**Product:** pressure relief valve (safety valve) for small steam boilers and compressed-air receivers

**Who needs it and why**
- Builders and owners of small boilers need a valve that opens fully at the set pressure and shuts again without losing the boiler's steam.
- The attendant tests it by hand a few times a year.

**Performance**
- Set to 10 bar. Bench adjustment from 9 to 11 bar at least.
- Discharges at least 400 kg/h of saturated steam at 10% overpressure.
- Shuts no more than 10% below the set pressure. This point can be adjusted on the assembled valve.
- 1 bar of back pressure in the discharge pipe shifts the setting by no more than 0.3 bar.
- Parts under inlet pressure are rated for 15 bar, with steam up to 200 °C.
- Must pass the ISO 4126-1 type test.

**Hand test**
- Opens with under 100 N of pull at the 10 bar setting with no pressure in the boiler, by hand or by a cord.
- Returns by itself, and can't hold the valve shut.

**Fit**
- Stands upright. Inlet R 1/2 male, outlet Rp 3/4 female at 90° to it (ISO 7-1).
- No more than 230 mm high from the inlet's end. Stays within 100 mm of the inlet's axis, also during the hand test.
- No more than 1.8 kg, as the inlet thread carries it.

**Environment and security**
- Boiler house. Condensate must not collect above the working parts.
- Both adjustments can be sealed against tampering.

**Business**
- 2,000 a year.
- Factory cost up to €65.

# The design

### What 400 kg/h asks of a half-inch inlet

An ideal nozzle passes about 0.525 × area (mm²) × absolute pressure (bar) of saturated steam, in kg/h. At 10% overpressure that pressure is 12 bar. With a cautious discharge coefficient of 0.6, 400 kg/h needs 106 mm².

| Choice | Sized at the brief's limits | Verdict |
|---|---|---|
| Low-lift disc, lift 1/24 of the bore | Needs a 28 mm bore | Doesn't fit in an R 1/2 thread of 21 mm |
| Full-lift disc | Needs an 11.6 mm bore | Chosen, with 12.5 mm |
| Weight-loaded disc | 106 mm² × 1 MPa = 106 N, or 10.8 kg | Six times the mass limit |
| Spring-loaded disc | A spring of 26 mm diameter | Chosen |

The 12.5 mm throat has 123 mm². The disc lifts 3.5 mm, so the open ring at the seat is π × 12.5 × 3.5 = 137 mm², and the throat governs the flow.

### Making the disc jump

The seat is a flat ring from 12.5 to 14.5 mm, with a mean sealing circle of 13.5 mm. At 10 bar the force on it is 143 N, which is the spring's preload.

The spring has 3.5 mm wire, 26 mm outside diameter and five active coils. Its rate is 70,000 × 3.5⁴ / (8 × 22.5³ × 5) = 23 N/mm. At full lift it pushes with 143 + 3.5 × 23 = 224 N, so the steam must push 1.6 times as hard as at opening. A lip on the disc, 20.5 mm wide inside and 2 mm deep, catches the escaping steam and turns it down. It encloses 330 mm² against the seat's 143.

I estimate about 240 N of steam force at 11 bar, still to be tested. A 4 mm wire in the same outside diameter would give 42 N/mm and 290 N at full lift, too much for that force.

### Shutting again, adjustable from outside

A ring on the nozzle's M18 × 1 thread sets the gap under the lip. Higher means a lower closing pressure. It has 2.5 mm of travel and 20 notches, so one notch is 0.05 mm. A screw through the body's side stands in a notch without pressing on the ring. With the screw out, a screwdriver turns the ring through its hole.

### Back pressure

If only the 6 mm spindle guided the disc, pressure in the bowl would press on 143 − 28 = 115 mm² of its back. One bar would then raise the setting by 0.8 bar. So the disc has a 13.4 mm shank that slides in a 13.5 mm guide, with the vented bonnet behind it. The unbalanced area is 2 mm², or 0.015 bar. The 0.1 mm of play allows for the hot disc, which grows 0.04 mm in a cold guide.

The bonnet drains through a 2 mm hole in the guide's flange and breathes through two 3 mm vents that point down.

Water would still stay in the disc's recess, so a 1.5 mm hole leads from there into the bowl, just below the guide. It adds 1.8 mm² to the 5.3 mm² through which the bowl leaks into the bonnet. Against 14.1 mm² of vents, 1 bar in the bowl then leaves about 0.2 bar in the bonnet, by estimate. At full lift the guide covers the hole.

### Keeping inlet pressure out of the castings

The seat could be cut in the body, but then the casting would hold 15 bar. A separate nozzle, turned from bar, carries inlet thread, seat and ring thread. Its thinnest wall is the 1 mm rim at the seat: 1.5 × 12.5 / (2 × 1) = 9.4 MPa. The body sees only outlet pressure. At 5 bar its 4.5 mm bowl wall carries 0.5 × 40.5 / (2 × 4.5) = 2.3 MPa, so casting sets the thickness.

### Opening it by hand inside 230 × 100 mm

The arms must pass the cap, so the fork reaches 50 mm from its pivot, sloping 15° down. A hand needs about 80 mm of handle beyond it.

| Handle | Result |
|---|---|
| Upright | About 247 mm high |
| Straight out | Reaches 110 mm from the axis as it swings through level |
| Hanging | Reaches about 50 mm at rest, 89 mm when pulled; chosen |

The lever is a fork round the cap's posts. Two humps, 22 mm from the pivot, rise under a nut on the spindle. At rest they are 7.5 mm below it, so the lever can't touch the spindle, and it can only push up. The windows in the cap stop it at 29°.

The handle's eye hangs 96 mm below the pivot at rest. At full lift the pull is 224 × 20.3 / 96 = 47 N square to the handle. Pulled level, the effective arm is 53 mm and the pull is 86 N.

### Sealing the setting

A hollow M12 × 1.25 screw loads the spring; one turn is 2 bar. At 10 bar its top is 166.2 mm above the inlet's end and its locknut ends at 166.5 mm. The cap's windows begin at about 168 mm inside. A screw 1 mm longer would come within 0.2 mm of their sills at 9 bar, and sand castings vary by more. Below the sills, water would stand up to 7.5 mm deep round the locknut, so a 2 mm hole through the cap's wall drains it. The cap's set screw lies deep in a lug, and a padlock or seal across the lug bars the key. Wire through the ring's lock screw and a tab on the body seals the other adjustment.

### Materials and processes at 2,000 a year

A body cut from a block of 71 × 54 × 57 mm starts as 1.9 kg of bronze, more than three times what it weighs finished. The cost limit therefore favours sand casting for the four shaped pieces and bar turning for the rest.

| Piece | Material | Process and what it asks |
|---|---|---|
| Body, bonnet | Phosphor bronze | Cored sand castings, turned and drilled; rounded junctions; guide seat and bonnet thread on one axis |
| Cap | Phosphor bronze | Cored sand casting, bored and drilled; 3° draft in the windows |
| Lever | Phosphor bronze | Sand casting with a cored fork; both humps milled in one set-up |
| Nozzle | Brass C360 | Turned from 1 1/8 inch hexagon bar, seat lapped |
| Lock screw | Brass C360 | Turned from 11 mm hexagon bar, cross-drilled |
| Blowdown ring, compression screw | Brass C360 | Turned; notches or slot milled |
| Guide, spindle, lifting nut, pivot pin | Brass C360 | Turned; guide and nut also drilled |
| Disc | Stainless 303 | Turned, drain drilled, face lapped |
| Spring plates (2, alike) | Stainless 303 | Turned, tumbled |
| Spring | Hard-drawn stainless 304 | Cold coiled, ends ground |

Bought: M12 × 1.25 thin locknut, M5 thin jam nut, M4 × 8 set screw, 8 × 12 × 1 copper washer, DIN 6799 clip; and, loose in the box, 5 m of 3 mm braided polyester cord and a wall pulley for it.

### Assembly with a slack spring

1. Screw the nozzle into the body from below, and the ring onto it from above.
2. Screw the spindle's foot through the disc's thread into its recess. Lower both onto the seat.
3. Add guide, lower plate, spring and upper plate.
4. Screw down the bonnet, which clamps the guide. The spring, 50.2 mm long when free, is still slack.
5. Fit compression screw and locknut. Set ring and pressure on the bench, and fit washer and lock screw.
6. Fit lifting nut, jam nut, cap and cap screw, then lever, pin and clip.

### Check against the brief

| Target | Verdict |
|---|---|
| 10 bar, adjustable 9–11 | Met: 143 N preload; ±1 bar is ±0.62 mm of screw travel |
| 400 kg/h | To be tested; 0.525 × 123 × 12 × 0.6 = 465 kg/h |
| Shuts within 10% | To be tested; estimate 8% |
| Adjustable when assembled | Met: a screwdriver through the lock screw's hole turns the ring, 0.05 mm a notch |
| Back pressure | To be tested; area alone gives 0.015 bar, and leakage into the bonnet adds about 0.2 bar, by estimate |
| 15 bar | Met cold: 9.4 MPa in the nozzle's 1 mm seat rim, where soft C360 yields at about 125; the disc is 5 mm thick at its middle and its bending stress is about 12 MPa, where 303 yields at about 200 |
| 200 °C | All metal; C360's allowable stress at this heat has still to be set against the rim's 9.4 MPa; drift of the hot spring to be tested |
| ISO 4126-1 | To be tested |
| Hand pull under 100 N | Met square to the handle, 47 N; a level pull takes 86 N before friction, but 224 × (20.3 + 0.2 × 16.5) / 53 = 100 N with a friction coefficient of 0.2 at the humps, so the fitting sheet must ask for a pull square to the handle, to be tested; missed with that friction if a cord pulls level or lower, so each valve comes with a wall pulley, and the fitting sheet places it to lead the cord outward and up from the raised eye, at 30° or more: about square to the handle, which leaves room for friction |
| Returns, can't hold shut | Met without the cord: falls by its weight, 7.5 mm free gap. The cord's end that hangs from the pulley pulls the lever up, so it must be too light to hold it there, to be tested |
| Threads | Met: R 1/2 and Rp 3/4 at 90° |
| 230 mm high, 100 mm reach | Met: 208.5 and 89 mm |
| 1.8 kg | Met: about 1.5 kg |
| Condensate | Missed by a drop: the bonnet, the disc's recess and the room round the locknut each drain; about 0.07 ml can stay round the spindle in the lower spring plate, whose cup needs a drain groove that isn't in the model yet |
| Both adjustments sealed | Met at 10 and 11 bar; at 9 bar the screw's top is about 1.2 mm below the cast sills, to be checked on the first caps and with the longest spring allowed; at 11 bar it ends 0.9 mm inside the locknut |
| €65 | Not costed, so quotes for 2,000 a year are needed before release; served by sand castings, bar-turned pieces, two like plates and bought hardware |

Trade-offs that I accept, except the risk of scalding, which stays open until the cord is proven:
- Lip and spring suit settings near 10 bar. The screw runs from 1 to 15 bar, but settings far from 10 need another spring, and below about 7 bar the screw rises past the window sills.
- A little steam leaves by the vents and along the unpacked spindle during a discharge. It can scald a hand on the handle, so each valve comes with a cord, to be pulled from beyond this steam; whether its 5 m are enough has to be tested.
- The cap's pivot ear is heavier than the wall that feeds it, so the mould needs chills there.

The cord and its pulley are loose items and aren't in the model below. The tests of the cord's reach, its pull and its hanging end hold up the valve's release.

design.py (build123d, millimetres) builds the pieces and their assembly, and ends with product, the parts list, where each made piece names the folder of its shop programs. Its other words: bodies: what moves as one, the first standing still; joints: a tree, each at 0 in the pose drawn; after: joints that move first; holds_by: the pair that keeps a setting, or hand, or load; stops: copies that meet at the end of a range; followers: pushed along until they touch; springs: their two ends; order: each copy with the way it comes from, and how far; show: about six seconds of the product at work; stands: false if it is held, hung or bolted down; mounted: what a wall, door or bench holds; comes_out: pulls right out; yearly: how many are made in a year; spec: the ratings, loads, sizes and flows of such a product.

FILE: design.py
"""Bronze pop safety valve with open lifting lever: R 1/2 inlet, Rp 3/4 outlet, set to 10 bar."""

import math

from build123d import *


# Threads: major diameter, pitch
INLET = (20.955, 1.814)  # ISO 7 R 1/2, taper 1:16
OUTLET = (26.441, 1.814)  # ISO 7 Rp 3/4
BONNET_THREAD = (45, 1.5)
SPINDLE_THREAD = (5, 0.8)
NOZZLE_THREAD = (24, 1.5)
RING_THREAD = (18, 1)
LOCK_THREAD = (8, 1)
FOOT_THREAD = (8, 1.25)
SCREW_THREAD = (12, 1.25)
CAP_THREAD = (4, 0.7)

# Heights above the inlet's end
BODY_Z, CAP_Z, PIVOT_Z, LIFT_NUT_Z = 34, 152, 180, 193
RING_STOP_Z, RING_Z, SEAT_Z, BONNET_Z, SPRING_Z = 48, 49.5, 60, 80, 89

# Where the screwed pieces come tight, and where the cap is set, in degrees about their own axes
NOZZLE_TURN, BONNET_TURN, CAP_TURN, LOCK_TURN = -12, -15, -10, -10

# Lip and spring are matched for a setting near 10 bar; a valve that is set much lower or higher takes another spring.
LEAST_BAR, SET_BAR, DESIGN_BAR = 1, 10, 15
LIFT, PLAY, FOOT_PLAY = 3.5, 0.06, 0.2
DISC_PLAY = 0.1  # a disc at steam heat has grown 0.04 in a cold guide
DRAFT, LEVER_DRAFT = 2, 1.2

# Nozzle
INLET_L, GAUGE_L, NOZZLE_AF, NOZZLE_D = 17.5, 8.2, 28.575, 31.5  # 1 1/8 inch hexagon bar
THROAT_D, SEAT_D, ENTRY_D, ENTRY_ANGLE, THREAD_RELIEF = 12.5, 14.5, 15, 60, 2.5

# Body, from its underside
BODY_H, BAND_D, BAND_Z, BOWL_D, NECK_D, NECK_H = 57, 53.5, 37.5, 49.5, 34, 4
OUTLET_D, OUTLET_MOUTH_D, OUTLET_X, OUTLET_Z = 40, 27, -38, 24
BOSS_D, BOSS_X, LOCK_Z = 15, 27.5, 18.5
TAB_D, TAB_T, TAB_X, TAB_Z, WIRE_D = 9, 4, 28, 32, 2
CHAMBER_D, FLOOR_Z, LEDGE_D, REGISTER_D, RELIEF_W, PAD_D, PAD_X, LEAD_IN_D = 40.5, 10.5, 38, 42, 3, 11, 19, 24.2

# Blowdown ring and its lock screw
RING_D, RING_H, RING_BAND_H, RING_NOSE_D, RING_LEAD_D, RING_LEAD_H = 27, 7.5, 5, 21.5, 18.4, 0.5
NOTCHES, NOTCH_ANGLE, NOTCH_R, NOTCH_ROOT_D = 20, 60, 1, 22
LOCK_AF, LOCK_HEAD_H, LOCK_WIRE_Z = 11, 7, 4.5
LOCK_THREAD_L, LOCK_PILOT_L, LOCK_RELIEF, LOCK_TIP_D, LOCK_TIP_GAP = 10, 0.8, 1.5, 0.2, 0.5
WASHER_D, WASHER_BORE, WASHER_T = 11.9, 8.2, 1  # DIN 7603 A 8 x 12

# Disc, from its sealing face, and its guide
DISC_D, DISC_T, DISC_H, LIP_ROOT_D, LIP_D, LIP_H, DIMPLE_D, DIMPLE_H = 22, 4, 21.5, 17.5, 20.5, 2, 10, 0.5
SOCKET_D, SOCKET_Z, RECESS_D, RECESS_Z, RECESS_W = 6.8, 7.5, 9, 9.5, 6
DISC_DRAIN_D, DISC_DRAIN_X, DISC_DRAIN_Z = 1.5, 2, 6.6  # stops short of the circle that carries the spindle's ball
GUIDE_D, GUIDE_H, FLANGE_T, DRAIN_D, DRAIN_X = 18, 15.5, 3, 2, 14

# Spindle, spring and plates
SPINDLE_D, SPINDLE_SHOULDER_Z = 6, 184.5
SPINDLE_TOP, SPINDLE_THREAD_L, COLLAR_D, FOOT_L = 200, 14, 10, 3.5
SPRING_D, SPRING_WIRE, SPRING_COILS, SPRING_L, SHEAR_MODULUS = 26, 3.5, 5, 44, 70000
PLATE_T, PLATE_SPIGOT_D, PLATE_H, PLATE_BORE, CUP_D = 3, 18.5, 6, 7.5, 10.5
SCREW_L, SCREW_BORE, SLOT_W, SLOT_H = 27, 6.4, 2.5, 2.5  # from the centre of its ball nose
LIFT_NUT_D, LIFT_NUT_T = 23, 4
PEG_D, PEG_H, PEG_X = 3, 2, 8  # holes for a pin spanner

# Bonnet, from its lower end
BONNET_D, OCTAGON_AF, OCTAGON_D, OCTAGON_Z, OCTAGON_H, BONNET_THREAD_L = 45, 47.5, 51, 16, 6, 13.5
ROOM_D, ROOM_H, SPIGOT_D, SPIGOT_H, GROOVE_D, GROOVE_W = 37, 66, 27, 8.5, 24, 4.5
VENT_D, VENT_SLOPE, VENT_TURNS = 3, 50, (90, 135)

# Cap, from its underside
CAP_D, CAP_H, CAP_CORNER, POST_W, EAR_D, PIVOT_X = 34, 56.5, 7.5, 12.5, 14.5, -19.5
LUG_X, LUG_H, LUG_T, LUG_HOLE_Z, PADLOCK_X, PADLOCK_D, KEY_D = -29, 9.5, 7, 4.5, -24.5, 5, 4.5
ARCH_D, ARCH_AT, WINDOW_DRAFT = 17, (16.5, 7), 3
CAP_ROOF_T, CAP_SEAT_H, CAP_SCREW_L = 3.5, 11.5, 8

# Lever, from its pivot; the arm's sizes lie along and across its slope
ARM_SLOPE, ARM_TOP, ARM_UNDER, FORK_L, FORK_W, EYE_D = -15, 7.5, -3.5, 50, 22, 13
HUMP_D, HUMP_AT, HOLLOW_R = 14, (22, 4.3), 6
HANDLE_ROOT_T, HANDLE_T = 7, 4.5
HANDLE_END, HANDLE_EYE_D, CORD_D, ELBOW_X, ELBOW_R, CROOK_R = (64.5, -96), 10.5, 5, 70.5, 22, 8
GAP_W, GAP_L, HUMP_STOCK = 13.5, 43, 1.2
SWING, STOP_STOCK = 29, 0.15  # the windows' edges stand in by the draft of lever and window

# Pivot pin
PIN_HEAD_D, PIN_HEAD_H = 10, 3.5
PIN_D, PIN_L, CLIP_D, CLIP_OUTSIDE, CLIP_T, CLIP_Z = 6, 26, 4, 9, 0.7, FORK_W + 1  # DIN 6799 groove, clear of the fork as cast

INLET_THREAD_END, BONNET_THREAD_END = INLET_L - 1.5 * INLET[1], BONNET_THREAD_L - 1.2
SHOULDER_H = CAP_Z - BONNET_Z
LEDGE_Z = BONNET_Z - FLANGE_T - BODY_Z
RELIEF_Z = LEDGE_Z + FLANGE_T - 0.5
SEAL_D = (THROAT_D + SEAT_D) / 2
GUIDE_Z = SEAT_Z + DISC_T + LIFT
GUIDE_FLANGE_Z = BONNET_Z - FLANGE_T - GUIDE_Z
SOCKET_TIP = SOCKET_Z - SOCKET_D / 2 / math.tan(math.radians(59))
SPINDLE_Z = SEAT_Z + SOCKET_TIP + SPINDLE_D / 2 * (1 / math.sin(math.radians(59)) - 1)
SPINDLE_L = SPINDLE_TOP - SPINDLE_Z
SPRING_RATE = SHEAR_MODULUS * SPRING_WIRE**4 / (8 * (SPRING_D - SPRING_WIRE) ** 3 * SPRING_COILS)  # 23 N/mm
PRELOAD = SET_BAR / 10 * math.pi * SEAL_D**2 / 4  # 143 N
SPRING_FREE = round(SPRING_L + PRELOAD / SPRING_RATE, 1)
BALL_R = SCREW_THREAD[0] / 2  # of the spindle's collar and the compression screw's nose
BALL_GAP = BALL_R * math.sqrt(2) - CUP_D / 2  # from a ball's centre to the back of its plate
COLLAR_Z = SPRING_Z - PLATE_T - BALL_GAP
SCREW_Z = SPRING_Z + SPRING_L + PLATE_T + BALL_GAP
LOCKNUT_Z = CAP_Z + SPIGOT_H
ARM_PLANE = Plane.XY.rotated((0, -ARM_SLOPE, 0))
ON_FLOOR = (Align.CENTER, Align.CENTER, Align.MIN)


def root(thread):
    """The diameter of a male thread's relief, and of the chamfer that starts it."""
    return round(thread[0] - 1.35 * thread[1], 1)


def inlet_d(z):
    return INLET[0] + (z - GAUGE_L) / 16


def outline(*corners, plane=Plane.XZ):
    """A face through (x, y) corners; a third number rounds that corner."""
    with BuildSketch(plane) as face:
        Polygon(*[c[:2] for c in corners], align=None)
        for x, y, radius in (c for c in corners if len(c) == 3):
            fillet(face.vertices().sort_by_distance((x, y, 0))[0], radius)
    return face.sketch


def section(*corners):
    """Half the section of a round piece, from (diameter, z) corners, closed along the axis."""
    path = [(0, corners[0][1])] * (corners[0][0] > 0) + list(corners) + [(0, corners[-1][1])] * (corners[-1][0] > 0)
    return outline(*[(d / 2, *rest) for d, *rest in path])


def flats(across, sides, z):
    """What lies outside spanner flats."""
    with BuildSketch(Plane.XY.offset(z)) as waste:
        Circle(across)
        RegularPolygon(across / 2, sides, major_radius=False, mode=Mode.SUBTRACT)
    return waste.sketch


def junction(part):
    """The edges along which the last feature meets what was there before."""
    return ShapeList(e for e in part.edges(Select.NEW) if e.length > 0.01)


NOZZLE_LOWER = [(inlet_d(0) - 2.6, 0), (inlet_d(1.3), 1.3), (inlet_d(INLET_L), INLET_L), (NOZZLE_AF, INLET_L), (NOZZLE_D, INLET_L + 0.8)]
NOZZLE_UPPER = [  # above the hexagon
    (NOZZLE_D, BODY_Z - 1.2), (NOZZLE_AF - 0.6, BODY_Z - 0.4), (NOZZLE_AF - 0.6, BODY_Z),
    (root(NOZZLE_THREAD), BODY_Z), (root(NOZZLE_THREAD), BODY_Z + THREAD_RELIEF), (NOZZLE_THREAD[0], BODY_Z + THREAD_RELIEF),
    (NOZZLE_THREAD[0], BODY_Z + FLOOR_Z - 1), (root(NOZZLE_THREAD), BODY_Z + FLOOR_Z), (root(NOZZLE_THREAD), RING_STOP_Z),
    (root(RING_THREAD), RING_STOP_Z), (root(RING_THREAD), RING_Z), (RING_THREAD[0], RING_Z),
    (RING_THREAD[0], SEAT_Z - 2.5), (SEAT_D, SEAT_Z - 0.75), (SEAT_D, SEAT_Z)]


def make_nozzle():
    """Its turned shoulder seals against the body, metal on metal; that joint sees back pressure only."""
    with BuildPart() as nozzle:
        revolve(section(*NOZZLE_LOWER, *NOZZLE_UPPER), Axis.Z)
        extrude(flats(NOZZLE_AF, 6, INLET_L), BODY_Z - INLET_L, mode=Mode.SUBTRACT)
        with Locations(-Plane.XY):  # converging entry
            CounterSinkHole(THROAT_D / 2, ENTRY_D / 2, SEAT_Z, ENTRY_ANGLE)
    return nozzle.part


def body_casting():
    with BuildPart() as casting:
        revolve(section((NECK_D, -NECK_H), (NECK_D, NECK_H, 4), (BOWL_D, NECK_H + 5, 7), (BOWL_D, BAND_Z - 1.5, 4), (BAND_D, BAND_Z + 1.5, 4), (BAND_D, BODY_H)), Axis.Z)
        with BuildSketch(Plane.YZ.offset(OUTLET_X)), Locations((0, OUTLET_Z)):
            Circle(OUTLET_D / 2)
        extrude(amount=-OUTLET_X)
        fillet(junction(casting), 4)
        with BuildSketch(Plane.YZ.offset(BOSS_X)), Locations((0, LOCK_Z)):
            Circle(BOSS_D / 2)
        extrude(amount=-BOSS_X / 2)
        fillet(junction(casting), 1.5)
        with BuildSketch(Plane.XZ), Locations((TAB_X - TAB_D / 2, TAB_Z)):  # tab for the seal wire
            SlotCenterToCenter(TAB_D, TAB_D)
        extrude(amount=TAB_T / 2, both=True, taper=DRAFT)
        split(bisect_by=Plane.XY)
    return casting.part


CHAMBER = [(CHAMBER_D, FLOOR_Z, 5), (CHAMBER_D, BAND_Z - 1, 3), (LEDGE_D, BAND_Z + 2, 3)]
BODY_BORE = [
    (LEDGE_D, LEDGE_Z), (REGISTER_D, LEDGE_Z), (REGISTER_D, RELIEF_Z), (BONNET_THREAD[0] + 0.4, RELIEF_Z),
    (BONNET_THREAD[0] + 0.4, RELIEF_Z + RELIEF_W), (BONNET_THREAD[0], RELIEF_Z + RELIEF_W), (BONNET_THREAD[0], BODY_H)]


def body_room(*top):
    with BuildPart() as room:
        revolve(section(*CHAMBER, *top), Axis.Z)
        with BuildSketch(Plane.YZ.offset(PAD_X)), Locations((0, LOCK_Z)):  # a pad lengthens the lock screw's thread
            Circle(PAD_D / 2)
        extrude(amount=CHAMBER_D / 2 - PAD_X + 1, taper=-45, mode=Mode.SUBTRACT)
    return room.part


def make_body():
    with BuildPart() as body:
        add(body_casting())
        add(body_room(*BODY_BORE), mode=Mode.SUBTRACT)
        with Locations(-Plane.XY):
            CounterSinkHole(NOZZLE_THREAD[0] / 2, LEAD_IN_D / 2, OUTLET_Z, 90)
        with Locations(Plane((OUTLET_X, 0, OUTLET_Z), z_dir=(-1, 0, 0))):
            CounterSinkHole(OUTLET[0] / 2, OUTLET_MOUTH_D / 2, -OUTLET_X - 10, 90)
        with Locations(Plane((BOSS_X, 0, LOCK_Z), z_dir=(1, 0, 0))):
            Hole(LOCK_THREAD[0] / 2, BOSS_X / 2)
        with Locations(Plane((TAB_X, 0, TAB_Z), z_dir=(0, 1, 0))):
            Hole(WIRE_D / 2, TAB_T)
    return body.part


RING = [(RING_D - 1, 0), (RING_D, 0.5), (RING_D, RING_BAND_H), (RING_NOSE_D, RING_H - 0.75), (RING_NOSE_D, RING_H)]
FLANK = math.radians(NOTCH_ANGLE / 2)


def make_blowdown_ring():
    """Its teeth are pointed, so that the lock screw's cone turns it into the nearest notch."""
    apex, depth = NOTCH_ROOT_D / 2 + NOTCH_R - NOTCH_R / math.sin(FLANK), RING_D - NOTCH_ROOT_D
    notch = outline((apex, 0, NOTCH_R), *[(apex + depth, side * depth * math.tan(FLANK)) for side in (-1, 1)], plane=Plane.XY)
    with BuildPart() as ring:
        revolve(section(*RING), Axis.Z)
        with Locations(-Plane.XY):
            CounterBoreHole(RING_THREAD[0] / 2, RING_LEAD_D / 2, RING_LEAD_H, RING_H)
        with BuildSketch(), PolarLocations(0, NOTCHES):
            add(notch)
        extrude(amount=RING_H, mode=Mode.SUBTRACT)
    return ring.part


LOCK_X = BOSS_X + WASHER_T
LOCK_L = LOCK_X - NOTCH_ROOT_D / 2 - LOCK_TIP_GAP  # the tip keys the ring without pressing it against the nozzle
LOCK_CONE_L = (root(LOCK_THREAD) - LOCK_TIP_D) / 2 / math.tan(FLANK)
LOCK_RELIEF_Z = -LOCK_PILOT_L - LOCK_RELIEF
LOCK_CORNERS = LOCK_AF / math.cos(math.pi / 6)
LOCK_SHANK = [  # the pilot under the head centres the sealing washer
    (LOCK_TIP_D, -LOCK_L), (root(LOCK_THREAD), LOCK_CONE_L - LOCK_L), (root(LOCK_THREAD), -LOCK_THREAD_L - 0.5), (LOCK_THREAD[0], 0.2 - LOCK_THREAD_L),
    (LOCK_THREAD[0], LOCK_RELIEF_Z), (root(LOCK_THREAD), LOCK_RELIEF_Z), (root(LOCK_THREAD), -LOCK_PILOT_L), (LOCK_THREAD[0], -LOCK_PILOT_L),
    (LOCK_THREAD[0], 0), (LOCK_CORNERS + 0.2, 0)]
LOCK_HEAD = [(LOCK_CORNERS + 0.2, LOCK_HEAD_H - 0.7), (LOCK_AF - 0.5, LOCK_HEAD_H)]


def make_lock_screw():
    with BuildPart() as screw:
        revolve(section(*LOCK_SHANK, *LOCK_HEAD), Axis.Z)
        extrude(flats(LOCK_AF, 6, 0), LOCK_HEAD_H, mode=Mode.SUBTRACT)
        with Locations(Plane.XZ.shift_origin((0, 0, LOCK_WIRE_Z))):
            Hole(WIRE_D / 2, LOCK_AF)
    return screw.part


SHANK_D = SEAL_D - DISC_PLAY  # as wide as the sealing circle, so that pressure in the bowl neither opens nor shuts the disc
DISC_FACE = [(DIMPLE_D, DIMPLE_H), (DIMPLE_D, 0), (LIP_ROOT_D, 0), (LIP_D, -LIP_H)]  # the lip turns the jet down, which lifts the disc fully
DISC_SIDE = [(DISC_D - 0.4, -LIP_H), (DISC_D, 0.2 - LIP_H), (DISC_D, DISC_T - 1), (DISC_D - 2, DISC_T), (SHANK_D, DISC_T), (SHANK_D, DISC_H - 0.7), (SHANK_D - 1.4, DISC_H)]


def make_disc():
    """The spindle's foot is screwed through the top thread into the recess, where it is loose but captive."""
    with BuildPart() as disc:
        revolve(section(*DISC_FACE, *DISC_SIDE), Axis.Z)
        revolve(section((0, SOCKET_TIP), (SOCKET_D, SOCKET_Z), (SOCKET_D, RECESS_Z), (RECESS_D, RECESS_Z), (RECESS_D, RECESS_Z + RECESS_W),
                        (FOOT_THREAD[0], RECESS_Z + RECESS_W), (FOOT_THREAD[0], DISC_H)), Axis.Z, mode=Mode.SUBTRACT)
        with Locations(Plane((SHANK_D / 2, 0, DISC_DRAIN_Z), z_dir=(1, 0, 0))):  # drains the recess into the bowl, below the guide
            Hole(DISC_DRAIN_D / 2, SHANK_D / 2 - DISC_DRAIN_X)
    return disc.part


GUIDE_LOWER = [(GUIDE_D - 1.5, 0), (GUIDE_D, 0.75), (GUIDE_D, GUIDE_FLANGE_Z), (REGISTER_D - PLAY - 0.6, GUIDE_FLANGE_Z), (REGISTER_D - PLAY, GUIDE_FLANGE_Z + 0.3)]
GUIDE_UPPER = [(REGISTER_D - PLAY, GUIDE_FLANGE_Z + FLANGE_T), (GUIDE_D, GUIDE_FLANGE_Z + FLANGE_T), (GUIDE_D, GUIDE_H - 0.75), (GUIDE_D - 1.5, GUIDE_H)]
GUIDE_BORE = [(SEAL_D + 1, 0), (SEAL_D, 0.5), (SEAL_D, GUIDE_H)]


def make_guide():
    """Its lower end stops the lift, and the disc's back then shuts the sliding gap. The spring's room drains through the flange."""
    with BuildPart() as guide:
        revolve(section(*GUIDE_LOWER, *GUIDE_UPPER), Axis.Z)
        revolve(section(*GUIDE_BORE), Axis.Z, mode=Mode.SUBTRACT)
        with Locations((DRAIN_X, 0, GUIDE_FLANGE_Z)):
            Hole(DRAIN_D / 2)
    return guide.part


FOOT_Z = SEAT_Z + RECESS_Z + RECESS_W - FOOT_L - FOOT_PLAY - SPINDLE_Z
COLLAR_AT, SHOULDER_AT = COLLAR_Z - SPINDLE_Z, SPINDLE_SHOULDER_Z - SPINDLE_Z
SPINDLE_FOOT = [(SPINDLE_D, FOOT_Z - 1), (FOOT_THREAD[0], FOOT_Z), (FOOT_THREAD[0], FOOT_Z + FOOT_L), (SPINDLE_D, FOOT_Z + FOOT_L)]
SPINDLE_END = [(SPINDLE_D, SHOULDER_AT - 0.5), (SPINDLE_THREAD[0], SHOULDER_AT), (SPINDLE_THREAD[0], SPINDLE_L - 0.5), (SPINDLE_THREAD[0] - 1, SPINDLE_L)]


def make_spindle():
    with BuildPart() as spindle:
        revolve(section((SPINDLE_D, SPINDLE_D / 2), *SPINDLE_FOOT, *SPINDLE_END), Axis.Z)
        with Locations((0, 0, SPINDLE_D / 2)):
            Sphere(SPINDLE_D / 2)
        with BuildSketch(Plane.XZ), Locations((0, COLLAR_AT)):  # ball collar
            Circle(BALL_R)
            Rectangle(COLLAR_D / 2, 2 * BALL_R, align=Align.MIN, mode=Mode.INTERSECT)
        revolve(axis=Axis.Z)
    return spindle.part


PLATE = [(SPRING_D, 0), (SPRING_D, PLATE_T), (PLATE_SPIGOT_D, PLATE_T), (PLATE_SPIGOT_D, PLATE_H - 0.8), (PLATE_SPIGOT_D - 1.6, PLATE_H)]


def make_spring_plate():
    """Its conical cup centres it on a ball, where it swivels to the spring's end; its bore stays clear of the spindle."""
    with BuildPart() as plate:
        revolve(section(*PLATE), Axis.Z)
        with Locations(-Plane.XY):
            CounterSinkHole(PLATE_BORE / 2, CUP_D / 2, PLATE_H, 90)
    return plate.part


def make_spring():
    with BuildPart() as spring:
        Cylinder(SPRING_D / 2, SPRING_L, align=ON_FLOOR)
        Hole(SPRING_D / 2 - SPRING_WIRE)
    return spring.part


BONNET_END = [(root(BONNET_THREAD), 0), (BONNET_THREAD[0], 1), (BONNET_THREAD[0], BONNET_THREAD_L), (OCTAGON_D, OCTAGON_Z)]

BONNET_BARREL = [(OCTAGON_D, OCTAGON_Z + OCTAGON_H), (BONNET_D, OCTAGON_Z + OCTAGON_H + 2, 3), (BONNET_D, SHOULDER_H - 3, 6), (BONNET_D - 6, SHOULDER_H)]
BONNET_SPIGOT = [(SPIGOT_D - PLAY, SHOULDER_H), (SPIGOT_D - PLAY, SHOULDER_H + SPIGOT_H - 0.5), (SPIGOT_D - PLAY - 1, SHOULDER_H + SPIGOT_H)]
VENTS = [Rot(0, 0, turn) * Pos((BONNET_D + OCTAGON_D) / 4, 0, (BONNET_THREAD_L + OCTAGON_Z) / 2) * Rot(0, 90 + VENT_SLOPE, 0) for turn in VENT_TURNS]


def bonnet_casting(end=BONNET_END):
    with BuildPart() as casting:
        revolve(section(*end, *BONNET_BARREL, *BONNET_SPIGOT), Axis.Z)
        extrude(flats(OCTAGON_AF, 8, 0), SHOULDER_H, mode=Mode.SUBTRACT)
    return casting.part

def make_bonnet():
    with BuildPart() as bonnet:
        add(bonnet_casting())
        revolve(section((ROOM_D, 0), (ROOM_D, ROOM_H, 3)), Axis.Z, mode=Mode.SUBTRACT)
        with BuildSketch(Plane.XZ), Locations((GROOVE_D / 2, SHOULDER_H + LUG_HOLE_Z)):  # groove for the cap screw
            Rectangle(SPIGOT_D - GROOVE_D, GROOVE_W, align=(Align.MIN, Align.CENTER))
        revolve(axis=Axis.Z, mode=Mode.SUBTRACT)
        Hole(SCREW_THREAD[0] / 2)
        with Locations(*VENTS):  # under two corners of the octagon, they blow downward
            Hole(VENT_D / 2, BONNET_D / 4)
    return bonnet.part


SCREW = [(SCREW_THREAD[0], 0), (SCREW_THREAD[0], SCREW_L - 0.85), (root(SCREW_THREAD), SCREW_L)]


def make_compression_screw():
    """A forked key turns it by its slot. It ends below the cap's sills, so that only taking the cap off frees the setting."""
    with BuildPart() as screw:
        revolve(section(*SCREW), Axis.Z)
        Sphere(BALL_R)
        Hole(SCREW_BORE / 2)
        with BuildSketch(Plane.XY.offset(SCREW_L)):
            Rectangle(SLOT_W, 2 * SCREW_THREAD[0])
        extrude(amount=-SLOT_H, mode=Mode.SUBTRACT)
    return screw.part


LIFT_NUT = [(LIFT_NUT_D - 0.6, 0), (LIFT_NUT_D, 0.3), (LIFT_NUT_D, LIFT_NUT_T - 0.3), (LIFT_NUT_D - 0.6, LIFT_NUT_T)]


def make_lifting_nut():
    """Set for the lever's free gap; with its jam nut it takes 1.3 diameters of the spindle's thread."""
    with BuildPart() as nut:
        revolve(section(*LIFT_NUT), Axis.Z)
        Hole(SPINDLE_THREAD[0] / 2)
        with Locations((0, 0, LIFT_NUT_T)), PolarLocations(PEG_X, 2):
            Hole(PEG_D / 2, PEG_H)
    return nut.part


def on_arm(along, across, swing=0):
    """A point of the lever's arm, seen from the pivot."""
    return tuple(Vector(along, across).rotate(Axis.Z, ARM_SLOPE + swing))[:2]


def cap_casting(stock=0):
    pivot = (PIVOT_X, PIVOT_Z - CAP_Z)
    with BuildPart() as casting:
        with BuildSketch(Plane.XZ) as dome:
            with BuildLine():
                side = Polyline((0, CAP_H), (0, -CAP_D), (CAP_D / 2, -CAP_D), (CAP_D / 2, CAP_H - 1.5))
                TangentArc(side @ 0, side @ 1, tangent=(1, 0))
            make_face()
            fillet(dome.vertices().sort_by_distance((CAP_D / 2, CAP_H, 0))[0], CAP_CORNER)
        revolve(axis=Axis.Z)
        with BuildSketch(Plane.XZ), Locations((PIVOT_X / 2 - 2, pivot[1])):  # pivot ear
            SlotCenterToCenter(-PIVOT_X - 4, EAR_D)
        extrude(amount=POST_W / 2, both=True, taper=DRAFT)
        fillet(junction(casting), 3.5)
        extrude(outline((LUG_X, -LUG_H), (0, -LUG_H), (0, LUG_H), (LUG_X, LUG_H, 1)), LUG_T / 2, both=True, taper=DRAFT)
        fillet(junction(casting), 3)
        split(bisect_by=Plane.XY.offset(-stock))
        with BuildSketch(Plane.XZ.shift_origin((pivot[0], 0, pivot[1])).offset(POST_W / 2)) as swept:  # the room that the arm sweeps; it stops far from the pivot
            sill, lintel = ARM_UNDER + STOP_STOCK, ARM_TOP - STOP_STOCK
            Polygon((-EAR_D, -EAR_D / 2), (EAR_D / 3, -EAR_D / 2), on_arm(EAR_D, ARM_UNDER - 0.5), on_arm(CAP_D, sill), on_arm(FORK_L, sill),
                    on_arm(FORK_L, lintel, SWING), on_arm(CAP_D, lintel, SWING), on_arm(-EAR_D, ARM_TOP + 0.8, SWING), align=None)
            with Locations(ARCH_AT):
                Circle(ARCH_D / 2)
            fillet(swept.vertices(Select.LAST), 8)
        window = extrude(amount=CAP_D / 2, taper=-WINDOW_DRAFT, mode=Mode.PRIVATE)
        add([window, window.mirror(Plane.XZ)], mode=Mode.SUBTRACT)
    return casting.part


CAP_SEAT = [(SPIGOT_D + 0.8, 0), (SPIGOT_D, 0.4), (SPIGOT_D, CAP_SEAT_H)]
CAP_ROOM = [(SPIGOT_D, CAP_H - CAP_ROOF_T, 5)]


def make_cap():
    with BuildPart() as cap:
        add(cap_casting())
        revolve(section(*CAP_SEAT, *CAP_ROOM), Axis.Z, mode=Mode.SUBTRACT)
        with Locations(Plane((PIVOT_X, 0, PIVOT_Z - CAP_Z), z_dir=(0, 1, 0))):
            Hole(PIN_D / 2, CAP_D)
        with Locations(Plane((PADLOCK_X, 0, LUG_HOLE_Z), z_dir=(0, 1, 0))):  # a padlock here bars the way to the cap screw
            Hole(PADLOCK_D / 2, LUG_T)
        with Locations(Plane((LUG_X, 0, LUG_HOLE_Z), z_dir=(-1, 0, 0))):
            CounterBoreHole(CAP_THREAD[0] / 2, KEY_D / 2, PADLOCK_X - LUG_X, -LUG_X)
        with Locations(Plane((0, CAP_D / 2, SPIGOT_H - 0.5 + DRAIN_D / 2), z_dir=(0, 1, 0))):  # drains the room round the locknut
            Hole(DRAIN_D / 2, CAP_D / 4)
    return cap.part


def lever_casting():
    """The lever before the gap of its fork is cored out and its humps are milled."""
    x, z = HANDLE_END
    inner = x - HANDLE_EYE_D / 2
    slope = math.radians(ARM_SLOPE)
    elbow = (ELBOW_X, ELBOW_X * math.tan(slope) + ARM_TOP / math.cos(slope), ELBOW_R)
    crook = (inner, inner * math.tan(slope) + ARM_UNDER / math.cos(slope), CROOK_R)
    with BuildPart() as casting:
        with BuildSketch(Plane.XZ) as side:
            add(outline(on_arm(0, ARM_UNDER), crook, (inner, z), (x + 2, z), elbow, (*on_arm(3.5, ARM_TOP), EYE_D), (0, EYE_D / 2), plane=Plane.XY))
            Circle(EYE_D / 2)
            with Locations(on_arm(HUMP_AT[0], HUMP_AT[1] + HUMP_STOCK)):
                Circle(HUMP_D / 2)
            with Locations(HANDLE_END):
                Circle(HANDLE_EYE_D / 2)
            hollows = (on_arm(EYE_D / 2, ARM_UNDER), *(on_arm(HUMP_AT[0] + way * HUMP_D / 2, ARM_TOP) for way in (-1, 1)), (x + 2, z + HANDLE_EYE_D / 2))
            fillet([side.vertices().sort_by_distance(corner)[0] for corner in hollows], HOLLOW_R)
        extrude(amount=FORK_W / 2, both=True, taper=LEVER_DRAFT)
        plan = [(-EYE_D, FORK_W / 2), (FORK_L - 0.5, FORK_W / 2, 4), (FORK_L + 0.5, HANDLE_ROOT_T / 2, 3), (2 * FORK_L, HANDLE_T / 2)]
        extrude(outline(*plan, *[(u, -y, *r) for u, y, *r in plan[::-1]], plane=ARM_PLANE), -z, both=True, mode=Mode.INTERSECT)
        cheeks = [face for face in casting.faces() if abs(face.normal_at().Y) > 0.05]
        rim = [e for face in cheeks for e in face.edges() if sum(e in other.edges() for other in cheeks) == 1]
        fillet(rim, 0.8)
    return casting.part


def fork_gap():
    gap = outline((-EYE_D, -GAP_W / 2), (GAP_L, -GAP_W / 2, 3), (GAP_L, GAP_W / 2, 3), (-EYE_D, GAP_W / 2), plane=ARM_PLANE)
    return extrude(gap, EYE_D, both=True, mode=Mode.PRIVATE)


HUMP_FOOT = math.ceil(math.degrees(math.asin((ARM_TOP + HOLLOW_R - HUMP_AT[1]) / (HUMP_D / 2 + HOLLOW_R))))  # where its round begins, in degrees from the arm


def make_lever():
    """Both humps are milled alike in one set-up, so that they meet the lifting nut together and don't bend the spindle."""
    with BuildPart() as lever:
        add(lever_casting())
        with BuildSketch(Plane.XZ):
            with BuildLine():
                CenterArc(on_arm(*HUMP_AT), HUMP_D / 2 + HOLLOW_R, ARM_SLOPE + HUMP_FOOT, 180 - 2 * HUMP_FOOT)
                offset(amount=HOLLOW_R)
            make_face()
        extrude(amount=FORK_W, both=True, mode=Mode.SUBTRACT)
        add(fork_gap(), mode=Mode.SUBTRACT)
        with Locations(Plane.XZ.offset(FORK_W / 2)):
            CounterSinkHole(PIN_D / 2, PIN_D / 2 + 0.3, 2 * FORK_W, 90)
            with Locations(HANDLE_END):
                Hole(CORD_D / 2, FORK_W)
    return lever.part


PIN_HEAD = [(PIN_HEAD_D - 0.6, -PIN_HEAD_H), (PIN_HEAD_D, 0.3 - PIN_HEAD_H)]
PIN_SHANK = [(PIN_HEAD_D, 0), (PIN_D - PLAY, 0), (PIN_D - PLAY, PIN_L - 0.5), (PIN_D - PLAY - 1, PIN_L)]


def make_pivot_pin():
    with BuildPart() as pin:
        revolve(section(*PIN_HEAD, *PIN_SHANK), Axis.Z)
        with BuildSketch(Plane.XZ), Locations((CLIP_D / 2, CLIP_Z)):
            Rectangle(PIN_D, CLIP_T + 0.05, align=Align.MIN)
        revolve(axis=Axis.Z, mode=Mode.SUBTRACT)
    return pin.part


def make_thin_nut(d, across, height):  # ISO 4035
    with BuildPart() as nut:
        revolve(section((across, 0), (1.2 * across, height / 5), (1.2 * across, 4 * height / 5), (across, height)), Axis.Z)
        extrude(flats(across, 6, 0), height, mode=Mode.SUBTRACT)
        Hole(d / 2)
    return nut.part


def make_cap_screw():  # ISO 4026
    with BuildPart() as screw:
        revolve(section((root(CAP_THREAD), -CAP_SCREW_L), (CAP_THREAD[0], 0.5 - CAP_SCREW_L), (CAP_THREAD[0], 0)), Axis.Z)
        with BuildSketch():
            RegularPolygon(1, 6, major_radius=False)
        extrude(amount=-2.5, mode=Mode.SUBTRACT)
    return screw.part


def make_sealing_washer():
    with BuildPart() as washer:
        Cylinder(WASHER_D / 2, WASHER_T, align=ON_FLOOR)
        Hole(WASHER_BORE / 2)
    return washer.part


def make_clip():  # DIN 6799
    with BuildPart() as clip:
        with BuildSketch():
            Circle(CLIP_OUTSIDE / 2)
            Circle(CLIP_D / 2, mode=Mode.SUBTRACT)
            Rectangle(CLIP_OUTSIDE, 0.8 * CLIP_D, align=(Align.MIN, Align.CENTER), mode=Mode.SUBTRACT)
        extrude(amount=CLIP_T)
    return clip.part


TURNED = Rot(0, 0, CAP_TURN)
PIVOT = TURNED * Pos(PIVOT_X, 0, PIVOT_Z)
PIN = PIVOT * Pos(0, -FORK_W / 2, 0) * Rot(-90, 0, 0)

if __name__ == "__main__":
    plate = make_spring_plate()
    assembly = Compound(children=[
        Location((0, 0, BODY_Z)) * make_body(),  # Body-1
        Rot(0, 0, NOZZLE_TURN) * make_nozzle(),  # Nozzle-1
        Location((0, 0, RING_Z)) * make_blowdown_ring(),  # Blowdown ring-1
        Location((BOSS_X, 0, BODY_Z + LOCK_Z), (0, 90, 0)) * make_sealing_washer(),  # Sealing washer-1
        Location((LOCK_X, 0, BODY_Z + LOCK_Z), (LOCK_TURN, 90, 0)) * make_lock_screw(),  # Lock screw-1
        Location((0, 0, SEAT_Z)) * make_disc(),  # Disc-1
        Location((0, 0, SPINDLE_Z)) * make_spindle(),  # Spindle-1
        Location((0, 0, GUIDE_Z)) * make_guide(),  # Guide-1
        Location((0, 0, COLLAR_Z + BALL_GAP)) * plate,  # Spring plate-1
        Location((0, 0, SPRING_Z)) * make_spring(),  # Spring-1
        Location((0, 0, SCREW_Z - BALL_GAP), (180, 0, 0)) * plate,  # Spring plate-2
        Location((0, 0, BONNET_Z), (0, 0, BONNET_TURN)) * make_bonnet(),  # Bonnet-1
        Location((0, 0, SCREW_Z)) * make_compression_screw(),  # Compression screw-1
        Location((0, 0, LOCKNUT_Z)) * make_thin_nut(SCREW_THREAD[0], 18, 6),  # Locknut-1
        Location((0, 0, LIFT_NUT_Z)) * make_lifting_nut(),  # Lifting nut-1
        Location((0, 0, LIFT_NUT_Z + LIFT_NUT_T)) * make_thin_nut(SPINDLE_THREAD[0], 8, 2.5),  # Jam nut-1
        TURNED * Location((0, 0, CAP_Z)) * make_cap(),  # Cap-1
        TURNED * Location((-GROOVE_D / 2 - CAP_SCREW_L, 0, CAP_Z + LUG_HOLE_Z), (0, -90, 0)) * make_cap_screw(),  # Cap screw-1
        PIVOT * make_lever(),  # Lever-1
        PIN * make_pivot_pin(),  # Pivot pin-1
        PIN * Location((0, 0, CLIP_Z)) * make_clip(),  # Clip-1
    ])


def thread(male, size, start, end):
    return {"male": male, "d": size[0], "pitch": size[1], "from": start, "to": end}


def made(folder, material, finish, *threads):
    return {"folder": folder, "material": material, "finish": finish, "threads": list(threads)}


BRONZE = "phosphor bronze"
BLASTED = "#d2a58c bronze"
BRASS, STAINLESS, SPRING_STEEL = "brass C360", "stainless steel 303", "stainless steel 304"
LOCK_OUT = 360 * LOCK_THREAD_L / LOCK_THREAD[1]
RING_LOW, RING_HIGH = (360 * (z - RING_Z) / RING_THREAD[1] for z in (RING_STOP_Z, SEAT_Z - LIP_H - RING_H))
SCREW_LOW, SCREW_HIGH = (round(360 * (bar / SET_BAR - 1) * PRELOAD / SPRING_RATE / SCREW_THREAD[1]) for bar in (LEAST_BAR, DESIGN_BAR))
SLACKEN = SCREW_HIGH + 10
UP, DOWN = [0, 0, 1], [0, 0, -1]
OUTWARD, ACROSS = list(Vector(1, 0, 0).rotate(Axis.Z, CAP_TURN)), list(Vector(0, -1, 0).rotate(Axis.Z, CAP_TURN))

product = {
    "name": "Bronze pop safety valve with lifting lever, 1/2 inch",
    "yearly": 2000,
    "pieces": {
        "Body": made("body", BRONZE, BLASTED, thread(False, NOZZLE_THREAD, [0, 0, 0], [0, 0, FLOOR_Z]),
                     thread(False, BONNET_THREAD, [0, 0, BODY_H], [0, 0, RELIEF_Z + RELIEF_W]),
                     thread(False, LOCK_THREAD, [BOSS_X, 0, LOCK_Z], [PAD_X, 0, LOCK_Z]),
                     thread(False, OUTLET, [OUTLET_X, 0, OUTLET_Z], [-CHAMBER_D / 2, 0, OUTLET_Z])),
        "Nozzle": made("nozzle", BRASS, "brass", thread(True, INLET, [0, 0, 0], [0, 0, INLET_THREAD_END]),
                       thread(True, NOZZLE_THREAD, [0, 0, BODY_Z + FLOOR_Z], [0, 0, BODY_Z + THREAD_RELIEF]),
                       thread(True, RING_THREAD, [0, 0, SEAT_Z - 2], [0, 0, RING_Z])),
        "Blowdown ring": made("blowdown_ring", BRASS, "brass", thread(False, RING_THREAD, [0, 0, RING_LEAD_H], [0, 0, RING_H])),
        "Lock screw": made("lock_screw", BRASS, "brass", thread(True, LOCK_THREAD, [0, 0, -LOCK_THREAD_L], [0, 0, LOCK_RELIEF_Z])),
        "Disc": made("disc", STAINLESS, "stainless steel", thread(False, FOOT_THREAD, [0, 0, DISC_H], [0, 0, RECESS_Z + RECESS_W])),
        "Spindle": made("spindle", BRASS, "brass", thread(True, FOOT_THREAD, [0, 0, FOOT_Z], [0, 0, FOOT_Z + FOOT_L]),
                        thread(True, SPINDLE_THREAD, [0, 0, SPINDLE_L], [0, 0, SPINDLE_L - SPINDLE_THREAD_L])),
        "Guide": made("guide", BRASS, "brass"),
        "Spring plate": made("spring_plate", STAINLESS, "stainless steel"),
        "Spring": made("spring", SPRING_STEEL, "stainless steel"),
        "Bonnet": made("bonnet", BRONZE, BLASTED, thread(True, BONNET_THREAD, [0, 0, 0], [0, 0, BONNET_THREAD_END]),
                       thread(False, SCREW_THREAD, [0, 0, SHOULDER_H + SPIGOT_H], [0, 0, ROOM_H])),
        "Compression screw": made("compression_screw", BRASS, "brass", thread(True, SCREW_THREAD, [0, 0, 0], [0, 0, SCREW_L])),
        "Lifting nut": made("lifting_nut", BRASS, "brass", thread(False, SPINDLE_THREAD, [0, 0, 0], [0, 0, LIFT_NUT_T])),
        "Cap": made("cap", BRONZE, BLASTED, thread(False, CAP_THREAD, [PADLOCK_X, 0, LUG_HOLE_Z], [-SPIGOT_D / 2, 0, LUG_HOLE_Z])),
        "Lever": made("lever", BRONZE, BLASTED),
        "Pivot pin": made("pivot_pin", BRASS, "brass"),
        "Locknut": {"bought": "ISO4035 M12x1.25", "material": "stainless steel 304", "finish": "stainless steel"},  # with this fine pitch it is sold as DIN 439
        "Jam nut": {"bought": "ISO4035 M5", "material": "stainless steel 304", "finish": "stainless steel"},
        "Cap screw": {"bought": "ISO4026 M4x8", "material": "stainless steel 304", "finish": "stainless steel"},
        "Sealing washer": {"bought": "sealing ring DIN 7603 A 8 x 12 x 1", "material": "copper", "finish": "copper"},
        "Clip": {"bought": "DIN6799 4", "material": "stainless steel 304", "finish": "stainless steel"},
    },
    "bodies": {
        "frame": ["Body-1"],
        "stem": ["Spindle-1", "Disc-1", "Spring plate-1", "Lifting nut-1", "Jam nut-1"],  # the disc rocks on the foot, with end play
        "lever": ["Lever-1"],
        "adjuster": ["Compression screw-1", "Spring plate-2"],  # the plate follows the screw without turning
        "locknut": ["Locknut-1"],
        "ring": ["Blowdown ring-1"],
        "lock screw": ["Lock screw-1"],
    },
    "joints": [
        {"name": "lever", "type": "hinge", "on": "frame", "moves": "lever", "at": list(PIVOT.position), "axis": ACROSS, "range": [0, SWING], "holds_by": "hand"},
        {"name": "lift", "type": "slide", "on": "frame", "moves": "stem", "at": [0, 0, SEAT_Z], "axis": UP, "range": [0, LIFT], "holds_by": "load"},
        {"name": "locknut", "type": "screw", "on": "adjuster", "moves": "locknut", "at": [0, 0, LOCKNUT_Z], "axis": UP, "pitch": SCREW_THREAD[1], "range": [0, SLACKEN]},
        {"name": "set pressure", "type": "screw", "on": "frame", "moves": "adjuster", "at": [0, 0, SCREW_Z], "axis": DOWN, "pitch": SCREW_THREAD[1],
         "range": [SCREW_LOW, SCREW_HIGH], "after": {"lever": SWING / 2, "locknut": SLACKEN}, "holds_by": ["Locknut-1", "Bonnet-1"]},
        {"name": "lock screw", "type": "screw", "on": "frame", "moves": "lock screw", "at": [BOSS_X, 0, BODY_Z + LOCK_Z], "axis": [1, 0, 0],
         "pitch": LOCK_THREAD[1], "range": [0, LOCK_OUT], "comes_out": True},
        {"name": "blowdown", "type": "screw", "on": "frame", "moves": "ring", "at": [0, 0, RING_Z], "axis": UP, "pitch": RING_THREAD[1],
         "range": [RING_LOW, RING_HIGH], "after": {"lock screw": LOCK_OUT}, "holds_by": ["Lock screw-1", "Blowdown ring-1"]},  # a catch in a notch, no clamp
    ],
    "stops": [
        {"joint": "lever", "at": 0, "between": ["Lever-1", "Cap-1"]},
        {"joint": "lever", "at": SWING, "between": ["Lever-1", "Cap-1"]},
        {"joint": "blowdown", "at": RING_LOW, "between": ["Blowdown ring-1", "Nozzle-1"]},
        {"joint": "blowdown", "at": RING_HIGH, "between": ["Blowdown ring-1", "Disc-1"]},
        {"joint": "lift", "at": 0, "between": ["Disc-1", "Nozzle-1"]},
        {"joint": "lift", "at": LIFT, "between": ["Disc-1", "Guide-1"]},
    ],
    "followers": [{"joint": "lift", "between": ["Lifting nut-1", "Lever-1"], "toward": -1}],
    "springs": [{"copy": "Spring-1", "from": ["stem", [0, 0, SPRING_Z]], "to": ["adjuster", [0, 0, SPRING_Z + SPRING_L]]}],

    "order": [
        {"put": ["Body-1"]},
        {"put": ["Nozzle-1"], "from": DOWN, "travel": 30},
        {"put": ["Blowdown ring-1"], "from": UP, "travel": 45},
        {"group": "stem", "steps": [{"put": ["Disc-1"]}, {"put": ["Spindle-1"], "from": UP, "travel": 20}]},  # screwed through into the recess
        {"put": ["@stem"], "from": UP, "travel": 35},
        {"put": ["Guide-1"], "from": UP, "travel": 140},
        {"put": ["Spring plate-1"], "from": UP, "travel": 115},
        {"put": ["Spring-1"], "from": UP, "travel": 115},
        {"put": ["Spring plate-2"], "from": UP, "travel": 70},
        {"put": ["Bonnet-1"], "from": UP, "travel": 125},
        {"put": ["Compression screw-1"], "from": UP, "travel": 70},
        {"put": ["Locknut-1"], "from": UP, "travel": 45},
        # Ring and pressure are set here, before the lifting gear goes on
        {"put": ["Sealing washer-1"], "from": [1, 0, 0], "travel": 10},
        {"put": ["Lock screw-1"], "from": [1, 0, 0], "travel": 25},
        {"put": ["Lifting nut-1"], "from": UP, "travel": 12},
        {"put": ["Jam nut-1"], "from": UP, "travel": 8},
        {"put": ["Cap-1"], "from": UP, "travel": 55},
        {"put": ["Cap screw-1"], "from": [-v for v in OUTWARD], "travel": 20},
        {"put": ["Lever-1"], "from": OUTWARD, "travel": 50},
        {"put": ["Pivot pin-1"], "from": ACROSS, "travel": 35},
        {"put": ["Clip-1"], "from": [-v for v in OUTWARD], "travel": 15},
    ],
    "show": [
        {"move": {"lift": LIFT}, "seconds": 0.4}, {"move": {"lift": LIFT}, "seconds": 1}, {"move": {"lift": 0}, "seconds": 0.6},
        {"move": {"lever": SWING}, "seconds": 2}, {"move": {"lever": SWING}, "seconds": 0.8}, {"move": {"lever": 0}, "seconds": 1.2},
    ],

    "spec": {
        "size": [None, BAND_D, CAP_Z + CAP_H],
        "grams": 1500,
        "mates": [["Nozzle-1", "R1/2"], ["Body-1", "Rp3/4"]],
        "loads": [{"in": "Nozzle-1", "bar": DESIGN_BAR}, {"in": "Body-1", "bar": DESIGN_BAR / 3}, {"joint": "lever", "newtons": 100}],
        "work": [{"drive": "lever", "by": "hand", "out": "lift", "travel": THROAT_D / 4}],
        "flows": [{"of": "steam", "bar": SET_BAR, "in": [0, 0, 2], "out": [OUTLET_X + 2, 0, BODY_Z + OUTLET_Z], "open": {"lever": SWING}, "shut": {"lever": 0}, "bore": THROAT_D}],
    },
    "stands": False,
    "mounted": ["Nozzle-1"],
}
